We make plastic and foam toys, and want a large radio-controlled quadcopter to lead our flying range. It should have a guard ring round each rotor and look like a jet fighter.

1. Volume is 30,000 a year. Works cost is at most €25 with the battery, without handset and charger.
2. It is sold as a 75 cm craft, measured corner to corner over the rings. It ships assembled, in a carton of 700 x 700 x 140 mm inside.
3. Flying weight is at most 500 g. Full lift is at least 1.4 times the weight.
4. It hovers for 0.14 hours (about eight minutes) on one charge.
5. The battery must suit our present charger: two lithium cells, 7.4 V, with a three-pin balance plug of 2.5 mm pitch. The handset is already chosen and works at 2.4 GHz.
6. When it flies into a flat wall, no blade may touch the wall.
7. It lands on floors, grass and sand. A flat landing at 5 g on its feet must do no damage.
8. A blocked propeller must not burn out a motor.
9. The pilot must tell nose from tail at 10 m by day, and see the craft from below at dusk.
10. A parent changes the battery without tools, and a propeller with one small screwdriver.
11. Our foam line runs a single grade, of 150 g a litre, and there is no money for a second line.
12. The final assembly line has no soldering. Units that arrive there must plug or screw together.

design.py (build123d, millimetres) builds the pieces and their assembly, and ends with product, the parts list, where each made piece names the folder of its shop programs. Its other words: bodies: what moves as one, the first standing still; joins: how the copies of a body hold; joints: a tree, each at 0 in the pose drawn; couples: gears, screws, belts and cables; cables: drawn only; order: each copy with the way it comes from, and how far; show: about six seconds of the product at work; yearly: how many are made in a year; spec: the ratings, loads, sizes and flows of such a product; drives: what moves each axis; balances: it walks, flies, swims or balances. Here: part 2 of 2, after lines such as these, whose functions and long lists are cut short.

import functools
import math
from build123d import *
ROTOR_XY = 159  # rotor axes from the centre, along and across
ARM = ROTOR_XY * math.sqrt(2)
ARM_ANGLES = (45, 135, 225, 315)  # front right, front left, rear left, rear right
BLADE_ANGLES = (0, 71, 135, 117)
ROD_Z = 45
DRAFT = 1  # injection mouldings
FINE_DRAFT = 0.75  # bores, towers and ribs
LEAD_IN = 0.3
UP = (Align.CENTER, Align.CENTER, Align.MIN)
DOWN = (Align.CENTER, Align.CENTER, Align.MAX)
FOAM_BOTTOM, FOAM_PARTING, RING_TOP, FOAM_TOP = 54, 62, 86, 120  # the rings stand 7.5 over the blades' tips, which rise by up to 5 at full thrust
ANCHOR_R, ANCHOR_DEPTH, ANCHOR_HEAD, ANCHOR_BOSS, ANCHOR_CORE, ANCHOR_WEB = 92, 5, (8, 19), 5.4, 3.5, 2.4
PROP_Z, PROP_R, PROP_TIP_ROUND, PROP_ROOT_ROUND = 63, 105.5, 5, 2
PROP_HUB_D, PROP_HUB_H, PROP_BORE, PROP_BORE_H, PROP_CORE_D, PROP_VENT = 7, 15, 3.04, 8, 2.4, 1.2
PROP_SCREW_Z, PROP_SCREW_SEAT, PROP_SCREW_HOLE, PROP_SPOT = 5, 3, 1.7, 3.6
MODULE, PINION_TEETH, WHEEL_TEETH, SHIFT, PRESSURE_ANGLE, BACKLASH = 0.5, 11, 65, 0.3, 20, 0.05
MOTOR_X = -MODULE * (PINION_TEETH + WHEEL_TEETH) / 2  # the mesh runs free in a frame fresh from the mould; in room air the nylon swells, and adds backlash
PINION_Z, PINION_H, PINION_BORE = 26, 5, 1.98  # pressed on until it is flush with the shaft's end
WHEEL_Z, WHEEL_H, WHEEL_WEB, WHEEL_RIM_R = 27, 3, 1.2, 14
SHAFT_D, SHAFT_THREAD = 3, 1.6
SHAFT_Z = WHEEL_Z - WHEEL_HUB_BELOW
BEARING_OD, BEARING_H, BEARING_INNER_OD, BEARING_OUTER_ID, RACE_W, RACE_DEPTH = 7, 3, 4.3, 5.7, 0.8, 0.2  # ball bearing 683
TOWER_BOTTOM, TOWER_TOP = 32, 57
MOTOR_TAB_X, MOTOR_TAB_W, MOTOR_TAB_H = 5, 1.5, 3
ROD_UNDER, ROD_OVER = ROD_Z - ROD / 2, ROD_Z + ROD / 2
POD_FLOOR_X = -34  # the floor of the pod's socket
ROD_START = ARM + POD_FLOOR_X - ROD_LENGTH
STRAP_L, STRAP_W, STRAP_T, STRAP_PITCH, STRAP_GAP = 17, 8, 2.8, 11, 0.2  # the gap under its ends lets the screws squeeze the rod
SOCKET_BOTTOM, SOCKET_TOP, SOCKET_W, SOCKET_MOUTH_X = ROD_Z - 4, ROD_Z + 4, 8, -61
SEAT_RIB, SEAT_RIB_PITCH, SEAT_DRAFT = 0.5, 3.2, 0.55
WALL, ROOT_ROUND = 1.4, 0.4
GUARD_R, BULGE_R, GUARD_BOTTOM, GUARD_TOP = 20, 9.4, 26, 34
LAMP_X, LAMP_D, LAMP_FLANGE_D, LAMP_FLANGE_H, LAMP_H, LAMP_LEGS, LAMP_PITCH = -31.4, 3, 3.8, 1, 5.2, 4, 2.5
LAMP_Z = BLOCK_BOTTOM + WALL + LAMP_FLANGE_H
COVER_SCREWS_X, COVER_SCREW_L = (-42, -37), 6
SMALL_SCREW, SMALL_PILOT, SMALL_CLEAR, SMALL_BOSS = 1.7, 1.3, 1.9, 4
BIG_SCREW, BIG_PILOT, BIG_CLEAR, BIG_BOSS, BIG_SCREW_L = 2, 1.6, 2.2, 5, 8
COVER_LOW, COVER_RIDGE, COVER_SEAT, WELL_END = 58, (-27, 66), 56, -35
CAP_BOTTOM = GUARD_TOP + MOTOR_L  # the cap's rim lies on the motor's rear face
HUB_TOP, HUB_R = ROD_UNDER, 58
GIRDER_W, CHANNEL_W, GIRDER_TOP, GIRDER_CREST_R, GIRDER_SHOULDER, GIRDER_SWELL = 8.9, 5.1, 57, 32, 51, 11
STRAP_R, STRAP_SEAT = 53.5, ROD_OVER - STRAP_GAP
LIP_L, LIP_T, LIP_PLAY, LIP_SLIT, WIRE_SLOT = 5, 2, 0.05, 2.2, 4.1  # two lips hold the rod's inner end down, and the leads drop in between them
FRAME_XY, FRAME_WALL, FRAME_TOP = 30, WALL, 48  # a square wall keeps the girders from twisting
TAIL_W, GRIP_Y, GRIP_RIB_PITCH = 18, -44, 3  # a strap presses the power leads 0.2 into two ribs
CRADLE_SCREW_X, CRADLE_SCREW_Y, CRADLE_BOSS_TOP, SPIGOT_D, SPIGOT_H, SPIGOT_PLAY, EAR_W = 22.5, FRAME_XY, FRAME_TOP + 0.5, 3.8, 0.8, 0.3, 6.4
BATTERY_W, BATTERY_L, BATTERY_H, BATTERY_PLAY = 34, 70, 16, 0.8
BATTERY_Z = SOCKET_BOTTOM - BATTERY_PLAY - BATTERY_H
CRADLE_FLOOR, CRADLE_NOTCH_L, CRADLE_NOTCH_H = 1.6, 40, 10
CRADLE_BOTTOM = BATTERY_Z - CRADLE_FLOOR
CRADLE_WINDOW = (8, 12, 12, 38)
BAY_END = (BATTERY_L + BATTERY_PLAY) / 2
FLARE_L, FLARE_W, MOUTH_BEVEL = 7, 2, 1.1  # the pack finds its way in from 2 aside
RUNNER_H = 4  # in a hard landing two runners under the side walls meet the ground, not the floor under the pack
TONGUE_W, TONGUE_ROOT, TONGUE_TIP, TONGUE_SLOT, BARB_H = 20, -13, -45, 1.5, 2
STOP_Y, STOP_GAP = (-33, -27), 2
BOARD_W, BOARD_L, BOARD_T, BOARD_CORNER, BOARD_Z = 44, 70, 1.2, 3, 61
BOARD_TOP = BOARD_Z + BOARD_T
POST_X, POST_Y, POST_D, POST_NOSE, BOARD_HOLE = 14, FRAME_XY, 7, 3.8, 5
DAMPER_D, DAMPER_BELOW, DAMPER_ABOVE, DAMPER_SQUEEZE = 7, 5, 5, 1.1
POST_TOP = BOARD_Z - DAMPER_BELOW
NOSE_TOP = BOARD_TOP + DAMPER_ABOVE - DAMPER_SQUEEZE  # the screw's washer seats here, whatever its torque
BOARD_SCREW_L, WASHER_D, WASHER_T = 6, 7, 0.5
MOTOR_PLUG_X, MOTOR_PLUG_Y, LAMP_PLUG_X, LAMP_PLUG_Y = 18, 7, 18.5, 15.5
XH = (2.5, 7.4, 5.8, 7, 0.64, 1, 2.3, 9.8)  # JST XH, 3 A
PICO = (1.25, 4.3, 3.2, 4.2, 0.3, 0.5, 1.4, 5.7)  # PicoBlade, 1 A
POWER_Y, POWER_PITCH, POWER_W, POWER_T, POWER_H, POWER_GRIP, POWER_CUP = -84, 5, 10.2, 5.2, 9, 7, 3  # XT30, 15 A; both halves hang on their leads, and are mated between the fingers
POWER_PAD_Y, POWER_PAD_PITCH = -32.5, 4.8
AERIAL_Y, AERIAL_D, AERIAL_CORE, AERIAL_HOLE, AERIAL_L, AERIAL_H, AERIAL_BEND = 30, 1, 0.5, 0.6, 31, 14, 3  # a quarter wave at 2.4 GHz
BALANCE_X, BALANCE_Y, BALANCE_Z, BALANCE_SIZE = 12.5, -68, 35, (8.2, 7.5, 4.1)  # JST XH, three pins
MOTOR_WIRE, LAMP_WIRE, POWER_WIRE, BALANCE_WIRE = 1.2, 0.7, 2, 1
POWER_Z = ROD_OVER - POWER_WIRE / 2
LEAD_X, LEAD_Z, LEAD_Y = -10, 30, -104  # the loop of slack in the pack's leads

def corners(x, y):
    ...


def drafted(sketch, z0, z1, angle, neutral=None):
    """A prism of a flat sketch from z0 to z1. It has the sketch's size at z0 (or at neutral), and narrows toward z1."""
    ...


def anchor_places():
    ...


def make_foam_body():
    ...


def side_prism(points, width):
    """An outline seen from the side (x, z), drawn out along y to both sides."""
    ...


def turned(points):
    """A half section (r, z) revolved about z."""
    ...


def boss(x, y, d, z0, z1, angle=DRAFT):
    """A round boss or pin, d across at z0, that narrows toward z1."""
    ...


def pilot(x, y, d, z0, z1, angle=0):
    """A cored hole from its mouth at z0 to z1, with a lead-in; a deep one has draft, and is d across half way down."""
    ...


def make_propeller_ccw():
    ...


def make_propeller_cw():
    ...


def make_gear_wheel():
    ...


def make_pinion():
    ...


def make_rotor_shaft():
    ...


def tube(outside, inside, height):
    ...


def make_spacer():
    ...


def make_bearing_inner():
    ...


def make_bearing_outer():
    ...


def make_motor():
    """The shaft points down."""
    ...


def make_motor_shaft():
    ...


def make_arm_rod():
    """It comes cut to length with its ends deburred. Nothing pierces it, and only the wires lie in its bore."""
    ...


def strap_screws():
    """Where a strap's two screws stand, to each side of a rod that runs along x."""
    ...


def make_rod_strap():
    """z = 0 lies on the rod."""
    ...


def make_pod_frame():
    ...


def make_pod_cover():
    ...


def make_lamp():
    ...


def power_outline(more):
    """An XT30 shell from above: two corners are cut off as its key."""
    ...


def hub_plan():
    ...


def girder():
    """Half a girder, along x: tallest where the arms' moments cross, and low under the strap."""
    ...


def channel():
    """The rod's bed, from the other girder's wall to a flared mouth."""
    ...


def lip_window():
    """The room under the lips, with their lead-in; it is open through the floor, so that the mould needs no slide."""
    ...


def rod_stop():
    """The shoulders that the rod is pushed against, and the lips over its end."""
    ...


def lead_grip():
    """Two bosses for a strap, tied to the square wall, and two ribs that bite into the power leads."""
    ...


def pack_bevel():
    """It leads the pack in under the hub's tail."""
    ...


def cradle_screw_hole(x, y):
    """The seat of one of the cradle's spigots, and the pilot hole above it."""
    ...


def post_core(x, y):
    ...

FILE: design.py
@functools.cache
def make_hub():
    with BuildPart() as hub:
        add(drafted(hub_plan(), SOCKET_BOTTOM, HUB_TOP, DRAFT))
        with BuildSketch(mode=Mode.PRIVATE) as frame:
            RectangleRounded(2 * FRAME_XY + FRAME_WALL, 2 * FRAME_XY + FRAME_WALL, 1 + FRAME_WALL)
            RectangleRounded(2 * FRAME_XY - FRAME_WALL, 2 * FRAME_XY - FRAME_WALL, 1, mode=Mode.SUBTRACT)
        add(drafted(frame.sketch, HUB_TOP, FRAME_TOP, FINE_DRAFT))
        with PolarLocations(0, 4, ARM_ANGLES[0]):
            add(girder())
        with BuildSketch(mode=Mode.PRIVATE) as cell:
            Rectangle(CHANNEL_W, CHANNEL_W, rotation=ARM_ANGLES[0])
        add(drafted(cell.sketch, HUB_TOP, GIRDER_TOP + 1, -FINE_DRAFT), mode=Mode.SUBTRACT)
        with PolarLocations(0, 4, ARM_ANGLES[0]):
            add(channel(), mode=Mode.SUBTRACT)
            add(rod_stop())
            add(lip_window(), mode=Mode.SUBTRACT)
        add(lead_grip())
        with Locations(*strap_places()):
            for x, y in strap_screws():
                add(pilot(x, y, BIG_PILOT, -STRAP_GAP, SOCKET_BOTTOM - ROD_OVER, FINE_DRAFT), mode=Mode.SUBTRACT)
        for x, y in corners(POST_X, POST_Y):
            add(boss(x, y, POST_D, HUB_TOP, POST_TOP))
            add(boss(x, y, POST_NOSE, NOSE_TOP, POST_TOP, -SEAT_DRAFT))
            add(post_core(x, y), mode=Mode.SUBTRACT)
            add(pilot(x, y, BIG_PILOT, NOSE_TOP, POST_TOP - WALL, SEAT_DRAFT), mode=Mode.SUBTRACT)
        for x, y in corners(CRADLE_SCREW_X, CRADLE_SCREW_Y):
            add(boss(x, y, BIG_BOSS + 0.4, HUB_TOP, CRADLE_BOSS_TOP))
            add(cradle_screw_hole(x, y), mode=Mode.SUBTRACT)
        add(pack_bevel(), mode=Mode.SUBTRACT)
    return hub.part


def strap_places():
    """The hub's five straps: one on each rod, and one on the power leads."""
    return [*[Rot(0, 0, a) * Pos(STRAP_R, 0, ROD_OVER) for a in ARM_ANGLES], Pos(0, GRIP_Y, ROD_OVER) * Rot(0, 0, 90)]


def cradle_bay(more, z0):
    """The battery's bay, which flares toward the tail, or with more the cradle's outside."""
    side, flare = (BATTERY_W + BATTERY_PLAY) / 2 + more, 1 if more else 1.2
    right = [(side + flare * FLARE_W, -BAY_END - flare * FLARE_L), (side, -BAY_END), (side, BAY_END + more)]
    with BuildSketch() as plan:
        Polygon(*right, *[(-x, y) for x, y in right[::-1]], align=None)
        fillet(plan.vertices().group_by(Axis.Y)[-1], 0.6 + more)
    return drafted(plan.sketch, z0, SOCKET_BOTTOM, -DRAFT, BATTERY_Z)


def stop_gap(reach=0):
    """The room between the tongue and its stop; reach draws it on toward the tail."""
    with BuildPart() as gap, Locations((0, STOP_Y[1], CRADLE_BOTTOM)):
        Box(TONGUE_W + 2 * TONGUE_SLOT, STOP_Y[1] - STOP_Y[0] + reach, STOP_GAP, align=(Align.CENTER, Align.MAX, Align.MAX))
    return gap.part


@functools.cache
def make_battery_cradle():
    with BuildPart() as cradle:
        add(cradle_bay(WALL, CRADLE_BOTTOM))
        with BuildSketch(Plane.XY.offset(SOCKET_BOTTOM - WALL)):
            with Locations((0, CRADLE_SCREW_Y), (0, -CRADLE_SCREW_Y)):
                SlotCenterToCenter(2 * CRADLE_SCREW_X, EAR_W)
        extrude(amount=WALL)
        add(cradle_bay(0, BATTERY_Z), mode=Mode.SUBTRACT)
        # The floor ends in a bevel, between the flared walls
        mouth = side_prism([(-2 * BAY_END, CRADLE_BOTTOM), (-BAY_END, CRADLE_BOTTOM), (-BAY_END, BATTERY_Z - MOUTH_BEVEL), (2.5 - BAY_END, BATTERY_Z), (-2 * BAY_END, BATTERY_Z)], 2 * BATTERY_W)
        add(mouth.rotate(Axis.Z, 90) & cradle_bay(0, CRADLE_BOTTOM), mode=Mode.SUBTRACT)
        with BuildSketch(Plane.YZ):  # notches in the sides
            with Locations((0, SOCKET_BOTTOM)):
                Trapezoid(CRADLE_NOTCH_L + CRADLE_NOTCH_H, CRADLE_NOTCH_H, 60, rotation=180, align=UP[1:])
        extrude(amount=BATTERY_W, both=True, mode=Mode.SUBTRACT)
        with BuildSketch(mode=Mode.PRIVATE) as runner:
            Rectangle(WALL, BATTERY_L - 2)
        with GridLocations(BATTERY_W + BATTERY_PLAY + WALL - 0.2, 0, 2, 1):
            add(drafted(runner.sketch, CRADLE_BOTTOM, CRADLE_BOTTOM - RUNNER_H, DRAFT))
        with BuildSketch(mode=Mode.PRIVATE) as stop, Locations((0, sum(STOP_Y) / 2)):  # the stirrup under the tongue
            Rectangle(TONGUE_W + 2 * TONGUE_SLOT + 2 * CRADLE_FLOOR, STOP_Y[1] - STOP_Y[0])
        add(drafted(stop.sketch, CRADLE_BOTTOM, CRADLE_BOTTOM - STOP_GAP - CRADLE_FLOOR, DRAFT))
        add(stop_gap(), mode=Mode.SUBTRACT)
        with BuildSketch(Plane.XY.offset(CRADLE_BOTTOM)):  # windows, and the slots that free the tongue
            x, y, w, h = CRADLE_WINDOW
            with Locations((x, y), (-x, y)):
                RectangleRounded(w, h, 3)
            with Locations(*[(side * (TONGUE_W + TONGUE_SLOT) / 2, (TONGUE_ROOT + TONGUE_TIP) / 2) for side in (1, -1)]):
                SlotOverall(TONGUE_ROOT - TONGUE_TIP, TONGUE_SLOT, rotation=90)
        extrude(amount=CRADLE_FLOOR, mode=Mode.SUBTRACT)
        with BuildSketch(Plane.YZ):  # the catch; its ramp runs out in the thumb tab's bevelled end
            Polygon((STOP_Y[1], CRADLE_BOTTOM), (STOP_Y[1], BATTERY_Z), (-BAY_END, BATTERY_Z), (-BAY_END, BATTERY_Z + BARB_H), (-BAY_END - 1, BATTERY_Z + BARB_H),
                    (TONGUE_TIP + 1.5, BATTERY_Z), (TONGUE_TIP, BATTERY_Z - MOUTH_BEVEL), (TONGUE_TIP, CRADLE_BOTTOM), align=None)
        extrude(amount=TONGUE_W / 2, both=True)
        for x, y in corners(CRADLE_SCREW_X, CRADLE_SCREW_Y):
            add(boss(x, y, SPIGOT_D, SOCKET_BOTTOM, SOCKET_BOTTOM + SPIGOT_H, 5 * DRAFT))
            with Locations((x, y, SOCKET_BOTTOM)):
                Cylinder(BIG_CLEAR / 2, 2 * WALL, mode=Mode.SUBTRACT)
    return cradle.part


@functools.cache
def make_foam_anchor():
    """A saddle that sits on a rod, which runs along x, with two bosses for the strap under it. Its head lies inside the foam."""
    foot, head, pilot_end = ROD_UNDER + STRAP_GAP, FOAM_BOTTOM + ANCHOR_DEPTH, ROD_UNDER - STRAP_T + BIG_SCREW_L + 1
    with BuildPart() as anchor:
        with BuildSketch(Plane.XY.offset(head)):
            RectangleRounded(*ANCHOR_HEAD, 2)
        extrude(amount=WALL)
        with BuildSketch(mode=Mode.PRIVATE) as web:
            Rectangle(ANCHOR_WEB, STRAP_PITCH)
        add(drafted(web.sketch, foot, head, -FINE_DRAFT))
        for x, y in strap_screws():
            add(boss(x, y, ANCHOR_BOSS, foot, head, -DRAFT))
            add(boss(x, y, ANCHOR_CORE, head + WALL, FOAM_BOTTOM + WALL), mode=Mode.SUBTRACT)
            add(boss(x, y, BIG_PILOT - 0.1, pilot_end, FOAM_BOTTOM), mode=Mode.SUBTRACT)
            add(pilot(x, y, BIG_PILOT, foot, pilot_end), mode=Mode.SUBTRACT)
        half = CHANNEL_W / 2
        with BuildSketch(Plane.YZ):
            Polygon((-half - LEAD_IN, foot), (half + LEAD_IN, foot), (half + 0.1, foot + LEAD_IN), (half, ROD_OVER), (-half, ROD_OVER), (-half - 0.1, foot + LEAD_IN), align=None)
        extrude(amount=ANCHOR_BOSS, both=True, mode=Mode.SUBTRACT)
    return anchor.part


def make_board_damper():
    with BuildPart() as damper:
        Cylinder(DAMPER_D / 2, DAMPER_BELOW + BOARD_T + DAMPER_ABOVE, align=UP)
        chamfer(damper.edges().group_by(Axis.Z)[-1], LEAD_IN)
        with Locations((0, 0, DAMPER_BELOW)):
            add(tube(DAMPER_D + 1, BOARD_HOLE, BOARD_T), mode=Mode.SUBTRACT)
        Cylinder(POST_NOSE / 2, 2 * DAMPER_D, align=UP, mode=Mode.SUBTRACT)
    return damper.part


def make_flight_board():
    with BuildPart() as board:
        with BuildSketch():
            RectangleRounded(BOARD_W, BOARD_L, BOARD_CORNER)
            with Locations(*corners(POST_X, POST_Y)):
                Circle(BOARD_HOLE / 2, mode=Mode.SUBTRACT)
            for x, y, kind in ((MOTOR_PLUG_X, MOTOR_PLUG_Y, XH), (LAMP_PLUG_X, LAMP_PLUG_Y, PICO)):
                with Locations(*corners(x, y)), GridLocations(0, kind[0], 1, 2):
                    Circle(kind[5] / 2, mode=Mode.SUBTRACT)
            with Locations((0, AERIAL_Y)):
                Circle(AERIAL_HOLE / 2, mode=Mode.SUBTRACT)
        extrude(amount=BOARD_T)
    return board.part


# ---- Bought electrics and screws

def plug_outline(kind, more):
    """A plug from above, with the rib that keys it."""
    pitch, length, width = kind[:3]
    wall = width / 7
    with BuildSketch() as outline:
        Rectangle(width - 2 * wall + 2 * more, length - 2 * wall + 2 * more)
        with Locations((width / 2 - wall, 0)):
            Rectangle(wall + 2 * more, pitch / 2 + 2 * more)
    return outline.sketch


def header(kind):
    pitch, length, width, height, pin, hole, floor, plugged = kind
    with BuildPart() as socket:
        Box(width, length, height, align=UP)
        extrude(Pos(0, 0, floor) * plug_outline(kind, 0), height, mode=Mode.SUBTRACT)
        with GridLocations(0, pitch, 1, 2):
            Cylinder(hole / 2 - 0.05, BOARD_T + 1, align=DOWN)
    return socket.part


def plug(kind):
    floor, plugged = kind[6:]
    with BuildPart() as housing:
        extrude(Pos(0, 0, floor) * plug_outline(kind, 0.01), plugged - floor)
    return housing.part


def make_motor_socket():
    return header(XH)


def make_motor_plug():
    return plug(XH)


def make_lamp_socket():
    return header(PICO)


def make_lamp_plug():
    return plug(PICO)


def make_power_socket():
    with BuildPart() as socket:
        extrude(power_outline(0), POWER_H)
        extrude(power_outline(-0.7), POWER_H - 3, mode=Mode.SUBTRACT)
        with Locations((0, 0, POWER_H)), GridLocations(POWER_PITCH, 0, 2, 1):
            Cylinder(1.3, POWER_CUP, align=UP)
    return socket.part


def make_battery_plug():
    with BuildPart() as housing:
        extrude(power_outline(0), -POWER_GRIP)
        extrude(power_outline(-0.69), POWER_H - 3.2)
    return housing.part


def make_balance_plug():
    with BuildPart() as housing:
        Box(*BALANCE_SIZE)
        with Locations((0, 0, BALANCE_SIZE[2] / 2)), GridLocations(2 * XH[0], 0, 2, 1):
            Box(0.8, BALANCE_SIZE[1], 0.6, align=UP)
    return housing.part


def make_aerial():
    with BuildPart() as aerial:
        with BuildLine():
            FilletPolyline((0, 0, 0), (0, 0, AERIAL_H), (0, AERIAL_H - AERIAL_L, AERIAL_H), radius=AERIAL_BEND)
        with BuildSketch():
            Circle(AERIAL_D / 2)
        sweep()
        Cylinder(AERIAL_CORE / 2, BOARD_T + 1, align=DOWN)
    return aerial.part


def make_battery():
    with BuildPart() as pack:
        Box(BATTERY_W, BATTERY_L, BATTERY_H, align=UP)
        fillet(pack.edges().filter_by(Axis.Y), 2.5)
        fillet(pack.faces().sort_by(Axis.Y)[-1].edges(), 1)
    return pack.part


def screw(d, length, head_d, head_h, point, tip_d):
    """A pan head with a cross recess; the origin is under the head."""
    with BuildPart() as part:
        add(turned([(0, -length), (tip_d / 2, -length), (d / 2, point - length), (d / 2, 0), (head_d / 2, 0), (head_d / 2, head_h), (0, head_h)]))
        fillet(part.edges().group_by(Axis.Z)[-1], head_h / 2)
        with Locations((0, 0, head_h)), PolarLocations(0, 2, 0, 180):
            Box(d, d / 4, head_h / 2, align=DOWN, mode=Mode.SUBTRACT)
    return part.part


def make_tapping_screw(d, length):
    return screw(d, length, 1.9 * d, 0.83 * d, 0.8 * d, 0.2 * d)


def make_board_screw():
    with BuildPart() as part:
        with Locations((0, 0, WASHER_T)):
            add(make_tapping_screw(BIG_SCREW, BOARD_SCREW_L + WASHER_T))
        Cylinder(WASHER_D / 2, WASHER_T, align=UP)
    return part.part


def make_propeller_screw():
    return screw(SHAFT_THREAD, 4, 3.2, 1.3, 0.2, 1.2)


# ---- Wiring

def wire(d, colour, points):
    """A wire along straight runs, with bends of a little over three diameters."""
    points, radius = [Vector(p) for p in points], 3.1 * d
    stops = [(points[0], (points[1] - points[0]).normalized())]
    for before, corner, after in zip(points, points[1:], points[2:]):
        come, go = (corner - before).normalized(), (after - corner).normalized()
        turn = math.radians(come.get_angle(go))
        back = radius * math.tan(turn / 2)
        crest = corner + (go - come).normalized() * radius * (1 / math.cos(turn / 2) - 1)
        stops += [(corner - come * back, come), (crest, (come + go).normalized()), (corner + go * back, go)]
    stops.append((points[-1], (points[-1] - points[-2]).normalized()))
    kept = [s for s, last in zip(stops, [None, *stops]) if last is None or (s[0] - last[0]).length > 0.2]
    return {"d": d, "finish": f"{colour} plastic", "through": [["frame", [round(v, 3) for v in p], [round(v, 4) for v in way]] for p, way in kept]}


def arm_wires(sx, sy):
    """The motor pair and the lamp pair of one arm, from pod to plug. Red and yellow are plus, on pin 1, the inner one of each plug.
    The motors of one diagonal are soldered the other way round."""
    def on_arm(r, across, z):
        return tuple(Vector(r, across, z).rotate(Axis.Z, ARM_ANGLES[0]))

    def to_plug(rise, across, x, y, top, room):
        """Up out of the hub's channel, out under the board, round its edge and down into the plug."""
        low, edge = GIRDER_TOP + MOTOR_WIRE, BOARD_W / 2 + 4
        return [on_arm(rise, across, ROD_Z), on_arm(rise, math.copysign(max(abs(across), 0.9), across), low), (edge, y, low), (edge, y, top + room), (x, y, top + room), (x, y, top)]

    tab_z, beside, riser = CAP_BOTTOM + MOTOR_TAB_H - 0.6, (MOTOR_TAB_W + MOTOR_WIRE) / 2, ARM + POD_FLOOR_X + 3.8
    wires = []
    for side, colour in ((-1, "red"), (1, "blue")):
        across = side * (MOTOR_WIRE / 2 + 0.02)
        wires.append((MOTOR_WIRE, colour, [on_arm(ARM + MOTOR_X + side * sx * sy * MOTOR_TAB_X, side * beside, tab_z), on_arm(riser, side * beside, tab_z), on_arm(riser, across, ROD_Z),
                                           *to_plug(ROD_START - 8, across, MOTOR_PLUG_X, MOTOR_PLUG_Y + side * XH[0] / 2, BOARD_TOP + XH[7], 5)]))
    for side, colour in ((-1, "yellow"), (1, "black")):
        across = side * (MOTOR_WIRE + LAMP_WIRE / 2 + 0.05)
        wires.append((LAMP_WIRE, colour, [on_arm(ARM + LAMP_X, side * LAMP_PITCH / 2, LAMP_Z + LAMP_LEGS), on_arm(ARM + LAMP_X, across, ROD_Z),
                                          *to_plug(ROD_START - 4, across, LAMP_PLUG_X, LAMP_PLUG_Y + side * PICO[0] / 2, BOARD_TOP + PICO[7], 4)]))
    return [wire(d, colour, [(sx * x, sy * y, z) for x, y, z in points]) for d, colour, points in wires]


def supply_wires():
    wires = []
    for side, colour in ((-1, "red"), (1, "black")):
        x, pad, gripped = side * POWER_PITCH / 2, side * POWER_PAD_PITCH / 2, side * (POWER_WIRE / 2 + 0.3)
        wires.append(wire(POWER_WIRE, colour, [(LEAD_X + x, -BATTERY_L / 2, LEAD_Z), (LEAD_X + x, LEAD_Y, LEAD_Z), (x, LEAD_Y, POWER_Z), (x, POWER_Y - POWER_GRIP, POWER_Z)]))
        wires.append(wire(POWER_WIRE, colour, [(x, POWER_Y + POWER_H + POWER_CUP, POWER_Z), (gripped, GRIP_Y - 2 * STRAP_W, POWER_Z), (gripped, POWER_PAD_Y, POWER_Z), (pad, POWER_PAD_Y, BOARD_Z)]))
    for k, colour in enumerate(("red", "white", "black")):
        x = BALANCE_X + (k - 1) * XH[0]
        wires.append(wire(BALANCE_WIRE, colour, [(x, -BATTERY_L / 2, BALANCE_Z), (x, BALANCE_Y + BALANCE_SIZE[1] / 2, BALANCE_Z)]))
    return wires


if __name__ == "__main__":
    pods = [Rot(0, 0, a) * Pos(ARM, 0, 0) for a in ARM_ANGLES]
    rotors = [Pos(x, y, 0) * Rot(0, 0, a) for (x, y), a in zip(corners(ROTOR_XY, ROTOR_XY), BLADE_ANGLES)]
    seats = [pod * Pos(0, 0, z) for pod in pods for z in (TOWER_BOTTOM, TOWER_TOP - BEARING_H)]
    motors = [pod * Pos(MOTOR_X, 0, GUARD_TOP) for pod in pods]
    motor_plugs = [Pos(x, y, BOARD_TOP) * Rot(0, 0, 180 * (y < 0)) for x, y in corners(MOTOR_PLUG_X, MOTOR_PLUG_Y)]
    lamp_plugs = [Pos(x, y, BOARD_TOP) * Rot(0, 0, 180 * (y < 0)) for x, y in corners(LAMP_PLUG_X, LAMP_PLUG_Y)]
    upward = Rot(180, 0, 0)
    body_straps = [anchor * Pos(0, 0, ROD_UNDER) * upward for anchor in anchor_places()]
    power = Pos(0, POWER_Y, POWER_Z) * Rot(-90, 0, 0)

    def copies(piece, places):
        return [place * piece for place in places]

    def on_straps(straps):
        return [strap * Pos(x, y, STRAP_T) for strap in straps for x, y in strap_screws()]

    frame_screw = make_tapping_screw(BIG_SCREW, BIG_SCREW_L)
    assembly = Compound(children=[
        make_hub(),  # Hub-1
        make_foam_body(),  # Foam body-1
        *copies(make_foam_anchor(), anchor_places()),  # Foam anchor
        *copies(make_arm_rod(), [Rot(0, 0, a) * Pos(ROD_START, 0, ROD_Z) for a in ARM_ANGLES]),  # Arm rod
        *copies(make_rod_strap(), strap_places() + body_straps),  # Rod strap
        *copies(frame_screw, on_straps(strap_places())),  # Hub screw
        *copies(frame_screw, on_straps(body_straps)),  # Body screw
        *copies(make_pod_frame(), pods),  # Pod frame
        *copies(make_pod_cover(), pods),  # Pod cover
        *copies(make_tapping_screw(SMALL_SCREW, COVER_SCREW_L), [pod * Pos(x, 0, COVER_SEAT) for pod in pods for x in COVER_SCREWS_X]),  # Cover screw
        *copies(make_lamp(), [pod * Pos(LAMP_X, 0, LAMP_Z) * Rot(0, 0, 90) * upward for pod in pods]),  # Lamp
        *copies(make_motor(), motors),  # Motor
        *copies(make_motor_shaft(), motors),  # Motor shaft
        *copies(make_pinion(), [pod * Pos(MOTOR_X, 0, PINION_Z) for pod in pods]),  # Pinion
        *copies(make_bearing_outer(), seats),  # Bearing outer ring
        *copies(make_bearing_inner(), seats),  # Bearing inner ring
        *copies(make_gear_wheel(), [pod * Pos(0, 0, WHEEL_Z) for pod in pods]),  # Gear wheel
        *copies(make_rotor_shaft(), [rotor * Pos(0, 0, SHAFT_Z) for rotor in rotors]),  # Rotor shaft
        *copies(make_spacer(), [rotor * Pos(0, 0, TOWER_TOP) for rotor in rotors]),  # Spacer
        rotors[0] * Pos(0, 0, PROP_Z) * make_propeller_ccw(),  # Front right propeller-1
        rotors[1] * Pos(0, 0, PROP_Z) * make_propeller_cw(),  # Front left propeller-1
        rotors[2] * Pos(0, 0, PROP_Z) * make_propeller_ccw(),  # Rear left propeller-1
        rotors[3] * Pos(0, 0, PROP_Z) * make_propeller_cw(),  # Rear right propeller-1
        *copies(make_propeller_screw(), [rotor * Pos(0, PROP_SCREW_SEAT, PROP_Z + PROP_SCREW_Z) * Rot(-90, 0, 0) for rotor in rotors]),  # Propeller screw
        Pos(0, 0, BOARD_Z) * make_flight_board(),  # Flight board-1
        *copies(make_board_damper(), [Pos(x, y, POST_TOP) for x, y in corners(POST_X, POST_Y)]),  # Board damper
        *copies(make_board_screw(), [Pos(x, y, NOSE_TOP) for x, y in corners(POST_X, POST_Y)]),  # Board screw
        *copies(make_motor_socket(), motor_plugs),  # Motor socket
        *copies(make_motor_plug(), motor_plugs),  # Motor plug
        *copies(make_lamp_socket(), lamp_plugs),  # Lamp socket
        *copies(make_lamp_plug(), lamp_plugs),  # Lamp plug
        Pos(0, AERIAL_Y, BOARD_TOP) * make_aerial(),  # Aerial-1
        make_battery_cradle(),  # Battery cradle-1
        *copies(frame_screw, [Pos(x, y, SOCKET_BOTTOM - WALL) * upward for x, y in corners(CRADLE_SCREW_X, CRADLE_SCREW_Y)]),  # Cradle screw
        Pos(0, 0, BATTERY_Z) * make_battery(),  # Battery-1
        power * make_power_socket(),  # Power socket-1
        power * make_battery_plug(),  # Battery plug-1
        Pos(BALANCE_X, BALANCE_Y, BALANCE_Z) * make_balance_plug(),  # Balance plug-1
    ])

ROTORS = ("front right", "front left", "rear left", "rear right")
SPIN = (1, -1, 1, -1)  # 1 is anticlockwise from above
FOUR = (1, 2, 3, 4)
ABOVE, BELOW = [0, 0, 1], [0, 0, -1]
MOTOR = "brushed DC motor 050, 7.4 V, 37500 rpm unloaded, 0.005 N m at 3 A, open rear bush, suppressed by a varistor ring and 10 nF across the brushes"


def each(name, first=1, last=4):
    return [f"{name}-{k}" for k in range(first, last + 1)]


def propeller(k):
    return f"{ROTORS[k - 1].capitalize()} propeller-1"


def outward(k, length=1):
    return list(Vector(length, 0, 0).rotate(Axis.Z, ARM_ANGLES[k - 1]))


def put(names, way, travel):
    return {"put": names if isinstance(names, list) else [names], "from": way, "travel": travel}


def arm_steps(k):
    bearing = lambda n: [f"Bearing outer ring-{n}", f"Bearing inner ring-{n}"]
    return [
        {"group": f"motor {k}", "steps": [{"put": [f"Motor-{k}", f"Motor shaft-{k}"]}, put(f"Pinion-{k}", BELOW, 10)]},
        {"group": f"shaft {k}", "steps": [{"put": [f"Gear wheel-{k}"]}, put(f"Rotor shaft-{k}", BELOW, 55)]},
        # Both leads come with their plugs on. Their bare ends are threaded through the rod from its inner end, and come up out of the pod's chamber.
        # The lamp is soldered and sleeved there in the open, and then sinks into its seat as its lead is drawn back; the motor's tabs stand free until the cover goes on.
        {"group": f"arm {k}", "steps": [
            {"put": [f"Pod frame-{k}"]}, put(bearing(2 * k - 1), BELOW, 35), put(bearing(2 * k), ABOVE, 10), put(f"Arm rod-{k}", outward(k, -1), 35), put(f"Lamp-{k}", ABOVE, 30),
            put(f"@motor {k}", ABOVE, 40), put(f"@shaft {k}", BELOW, 80), put(f"Spacer-{k}", ABOVE, 25),
            put(f"Pod cover-{k}", ABOVE, 45), put(each("Cover screw", 2 * k - 1, 2 * k), ABOVE, 25)]},
        # The arm is laid into its channel from above, with the leads between the lips and the plugs hanging free, and is pushed in to its stop.
        {"put": [f"@arm {k}"], "path": [outward(k, LIP_L + 2), [0, 0, 25]]},
    ]


def spin(*turns):
    return {name: 360 * way * n for name, way, n in zip(ROTORS, SPIN, turns)}


product = {
    "name": "Foam-ring toy quadcopter, 75 cm",
    "yearly": 30000,
    "pieces": {
        "Foam body": {"folder": "foam_body", "material": "foam", "finish": "#26221f foam"},
        "Foam anchor": {"folder": "foam_anchor", "material": "ABS", "finish": "black plastic"},
        "Hub": {"folder": "hub", "material": "ABS", "finish": "black plastic"},
        "Battery cradle": {"folder": "battery_cradle", "material": "ABS", "finish": "black plastic"},
        "Rod strap": {"folder": "rod_strap", "material": "ABS", "finish": "black plastic"},
        "Pod frame": {"folder": "pod_frame", "material": "PA6", "finish": "black plastic"},
        "Pod cover": {"folder": "pod_cover", "material": "PA6", "finish": "black plastic"},
        "Pinion": {"folder": "pinion", "material": "brass C360", "finish": "brass"},
        "Gear wheel": {"folder": "gear_wheel", "material": "acetal (POM)", "finish": "white plastic"},
        "Rotor shaft": {"folder": "rotor_shaft", "material": "stainless steel 304", "finish": "stainless steel"},
        "Spacer": {"folder": "spacer", "material": "aluminium 6061-T6", "finish": "aluminium"},
        "Front right propeller": {"folder": "propeller_ccw", "material": "PP", "finish": "#f2621f plastic"},
        "Front left propeller": {"folder": "propeller_cw", "material": "PP", "finish": "#f2621f plastic"},
        "Rear left propeller": {"folder": "propeller_ccw", "material": "PP", "finish": "black plastic"},
        "Rear right propeller": {"folder": "propeller_cw", "material": "PP", "finish": "black plastic"},
        "Flight board": {"folder": "flight_board", "material": "FR4", "finish": "red"},
        "Board damper": {"folder": "board_damper", "material": "silicone", "finish": "white silicone"},
        "Arm rod": {"bought": "pultruded carbon-fibre square tube 5 x 5 x 0.5, cut to 170", "material": "carbon fibre", "finish": "black", "grams": 2.4},
        "Motor": {"bought": MOTOR, "material": "steel", "finish": "zinc steel", "grams": 16.5},
        "Motor shaft": {"bought": MOTOR, "material": "steel", "finish": "steel", "grams": 0.8},
        "Bearing outer ring": {"bought": "BEARING 683"},
        "Bearing inner ring": {"bought": "BEARING 683"},
        "Lamp": {"bought": "LED 3", "finish": "clear"},
        "Battery": {"bought": "lithium polymer battery pack 2S, 7.4 V, 1000 mAh, 25 C, with protection board and thermistor", "material": "lithium polymer", "finish": "blue plastic", "grams": 52},
        "Battery plug": {"bought": "XT30 connector, female, 15 A", "material": "PA6", "finish": "red plastic", "grams": 1},
        "Power socket": {"bought": "XT30 connector, male, 15 A", "material": "PA6", "finish": "red plastic", "grams": 0.8},
        "Balance plug": {"bought": "JST XH plug, 3 pins", "material": "PA6", "finish": "white plastic", "grams": 0.3},
        "Motor socket": {"bought": "JST XH header B2B-XH-A, 2 pins, 3 A", "material": "PA6", "finish": "white plastic", "grams": 0.25},
        "Motor plug": {"bought": "JST XH plug XHP-2, 2 pins, 3 A", "material": "PA6", "finish": "white plastic", "grams": 0.2},
        "Lamp socket": {"bought": "PicoBlade header 53047-0210, 2 pins, 1 A", "material": "PA6", "finish": "white plastic", "grams": 0.06},
        "Lamp plug": {"bought": "PicoBlade plug 51021-0200, 2 pins, 1 A", "material": "PA6", "finish": "red plastic", "grams": 0.04},
        "Aerial": {"bought": "wire aerial 2.4 GHz, 31 mm", "material": "copper wire in PVC", "finish": "white plastic", "grams": 0.08},
        "Propeller screw": {"bought": "ISO7045 M1.6x4"},  # ordered with a locking patch on its thread
        "Cover screw": {"bought": "TAPPING 1.7x6"},
        "Hub screw": {"bought": "TAPPING 2x8"},
        "Board screw": {"bought": "washer-head tapping screw for plastics, 2 x 6, head 7", "material": "steel", "finish": "zinc steel", "grams": 0.35,
                        "threads": [{"male": True, "d": BIG_SCREW, "pitch": -0.9, "from": [0, 0, 0], "to": [0, 0, -BOARD_SCREW_L]}]},
        "Body screw": {"bought": "TAPPING 2x8"},
        "Cradle screw": {"bought": "TAPPING 2x8"},
    },
    "bodies": {
        "frame": ["Hub-1"],
        **{f"{name} rotor": [propeller(k), f"Rotor shaft-{k}", f"Gear wheel-{k}", f"Spacer-{k}", f"Propeller screw-{k}", f"Bearing inner ring-{2 * k - 1}", f"Bearing inner ring-{2 * k}"]
           for k, name in zip(FOUR, ROTORS)},
        **{f"{name} armature": [f"Motor shaft-{k}", f"Pinion-{k}"] for k, name in zip(FOUR, ROTORS)},
    },
    "joins": [
        *[join for k in FOUR for join in (
            [f"Pinion-{k}", f"Motor shaft-{k}", "press"], [f"Gear wheel-{k}", f"Rotor shaft-{k}", "press"], [f"Lamp-{k}", f"Pod frame-{k}", "glue"],
            [f"Motor-{k}", f"Pod frame-{k}", "press"],
            # At the hub and at its anchor, each rod is squeezed by a screwed strap
            [f"Arm rod-{k}", f"Pod frame-{k}", "press"], [f"Arm rod-{k}", f"Pod frame-{k}", "glue"],  # the ribs align it, and epoxy fills the room between them
            [f"Foam anchor-{k}", "Foam body-1", "overmould"],
            [f"Bearing outer ring-{2 * k - 1}", f"Pod frame-{k}", "press"], [f"Bearing outer ring-{2 * k}", f"Pod frame-{k}", "press"],
            [f"Motor socket-{k}", "Flight board-1", "solder"], [f"Lamp socket-{k}", "Flight board-1", "solder"],
            [f"Motor plug-{k}", f"Motor socket-{k}", "press"], [f"Lamp plug-{k}", f"Lamp socket-{k}", "press"])],  # all plugs hold by their contacts and detents, and pull out by hand
        ["Aerial-1", "Flight board-1", "solder"], ["Battery plug-1", "Power socket-1", "press"], ["Battery-1", "Battery cradle-1", "snap"],
    ],
    "joints": [
        *[{"name": name, "type": "hinge", "on": "frame", "moves": f"{name} rotor", "at": [*outward(k, ARM)[:2], TOWER_TOP], "axis": ABOVE} for k, name in zip(FOUR, ROTORS)],
        *[{"name": f"{name} motor", "type": "hinge", "on": "frame", "moves": f"{name} armature", "at": [*outward(k, ARM + MOTOR_X)[:2], GUARD_TOP], "axis": ABOVE} for k, name in zip(FOUR, ROTORS)],
    ],
    "couples": [{"follows": f"{name} motor", "drive": name, "ratio": -WHEEL_TEETH / PINION_TEETH, "between": [f"Pinion-{k}", f"Gear wheel-{k}"]} for k, name in zip(FOUR, ROTORS)],
    # At its limit of 3 A a motor gives 0.005 N m, which is 0.027 N m through 65:11 at 92%. At 7.4 V a propeller reaches 5000 rpm, takes 0.024 N m (2.7 A) and lifts 1.75 N,
    # so the four lift 1.5 times the weight; in hover it turns at 4040 rpm and takes 0.016 N m.
    "drives": [{"joint": name, "by": [f"Motor-{k}", f"Motor shaft-{k}"], "rated": 0.018, "peak": 0.027, "speed": 30000, "brake": False} for k, name in zip(FOUR, ROTORS)],
    "balances": True,

    # VBAT: the two-cell pack, 7.4 V (8.4 V full), 5.9 A in hover and 12 A at most, through the XT30 pair and 18 AWG leads to J1 and the 15 A fuse F1.
    # Pulling that plug stops all; there is no stop button. The controller reads the pack's voltage (R15, R16).
    # +3V3: U1 from VBAT, 60 mA, for controller U2, gyro and accelerometer U3, and receiver U4 with its wire aerial on J10.
    # Motors: from VBAT through a 4 A fuse each (F2 to F5), J2 to J5 and a 24 AWG pair inside each rod, to the low-side switches Q1 to Q4 (flyback diodes D1 to D4).
    # Each motor has its spark suppression inside its end cap.
    # The switches are rated at a gate of 3 V (6.5 mohm at most, 0.06 W at 3 A), and get 3.2. A winding of 0.58 ohm would take 14 A, so each channel has its own shunt (R23 to R26, 90 mV at 3 A).
    # The controller reads it in every pulse of the 20 kHz drive, ramps the duty from rest and trims it to hold 3 A, and cuts all four when one stays at 3 A under 40% duty
    # for 0.2 s (a blocked rotor, 5 W). Should that fail, a stall at hover duty (10 A) opens that motor's fuse.
    # Lamps: 15 mA each, from VBAT through R11 to R14 and switch Q5, by J6 to J9 and a 30 AWG pair inside each rod. Pin 1 is plus on all eight sockets.
    # The pack's three balance leads go to the charger only. There are no brakes, encoders or fans.
    "cables": [*[lead for sx, sy in corners(1, 1) for lead in arm_wires(sx, sy)], *supply_wires()],
    "order": [
        {"put": ["Hub-1"]},
        *[step for k in FOUR for step in arm_steps(k)],
        put(each("Rod strap"), ABOVE, 15),
        put(each("Hub screw", 1, 8), ABOVE, 15),
        {"group": "board", "steps": [{"put": ["Flight board-1"]}, put([*each("Motor socket"), *each("Lamp socket"), "Aerial-1"], ABOVE, 10), put(each("Board damper"), BELOW, 10)]},
        put("@board", ABOVE, 20),
        put(each("Board screw"), ABOVE, 20),
        put("Rod strap-5", ABOVE, 30),
        put(each("Hub screw", 9, 10), ABOVE, 30),
        put(each("Motor plug") + each("Lamp plug"), ABOVE, 15),
        put("Battery cradle-1", BELOW, 45),
        put(each("Cradle screw"), BELOW, 30),
        put([propeller(k) for k in FOUR], ABOVE, 20),
        *[put(f"Propeller screw-{k}", list(Vector(0, 1, 0).rotate(Axis.Z, BLADE_ANGLES[k - 1])), 15) for k in FOUR],
        {"group": "body", "steps": [{"put": each("Foam anchor")}, put("Foam body-1", ABOVE, 20)]},  # moulded over them
        put("@body", ABOVE, 50),
        put(each("Rod strap", 6, 9), BELOW, 20),
        put(each("Body screw", 1, 8), BELOW, 30),
        put("Battery-1", [0, -1, 0], 90),
        # The socket comes on the board's leads and both plugs on the pack's
        put("Power socket-1", BELOW, 20),
        put("Battery plug-1", [0, -1, 0], 20),
        put("Balance plug-1", BELOW, 20),
    ],
    "show": [
        {"light": True, "seconds": 0.4},
        {"move": spin(1, 1, 1, 1), "seconds": 1},
        {"move": spin(5, 5, 5, 5), "seconds": 1.4, "steady": True},
        {"move": spin(8, 8, 9, 9), "seconds": 1.1, "steady": True},
        {"move": spin(12, 11, 13, 12), "seconds": 1.1, "steady": True},
        {"move": spin(13, 12, 14, 13), "seconds": 1},
    ],
    "spec": {"size": [618, 623, FOAM_TOP], "grams": 465, "volts": 7.4, "watts": 44, "run_hours": 0.14,
             # Full thrust on each propeller, the battery at 5 g, and a finger on a plug.
             "loads": [*[{"on": propeller(k), "newtons": 1.75, "way": ABOVE, "at": [*outward(k, ARM)[:2], PROP_Z + PROP_HUB_H]} for k in FOUR],
                       {"on": "Battery-1", "newtons": 2.6, "way": BELOW}, {"on": "Motor plug-1", "newtons": 10, "way": BELOW}]},
}
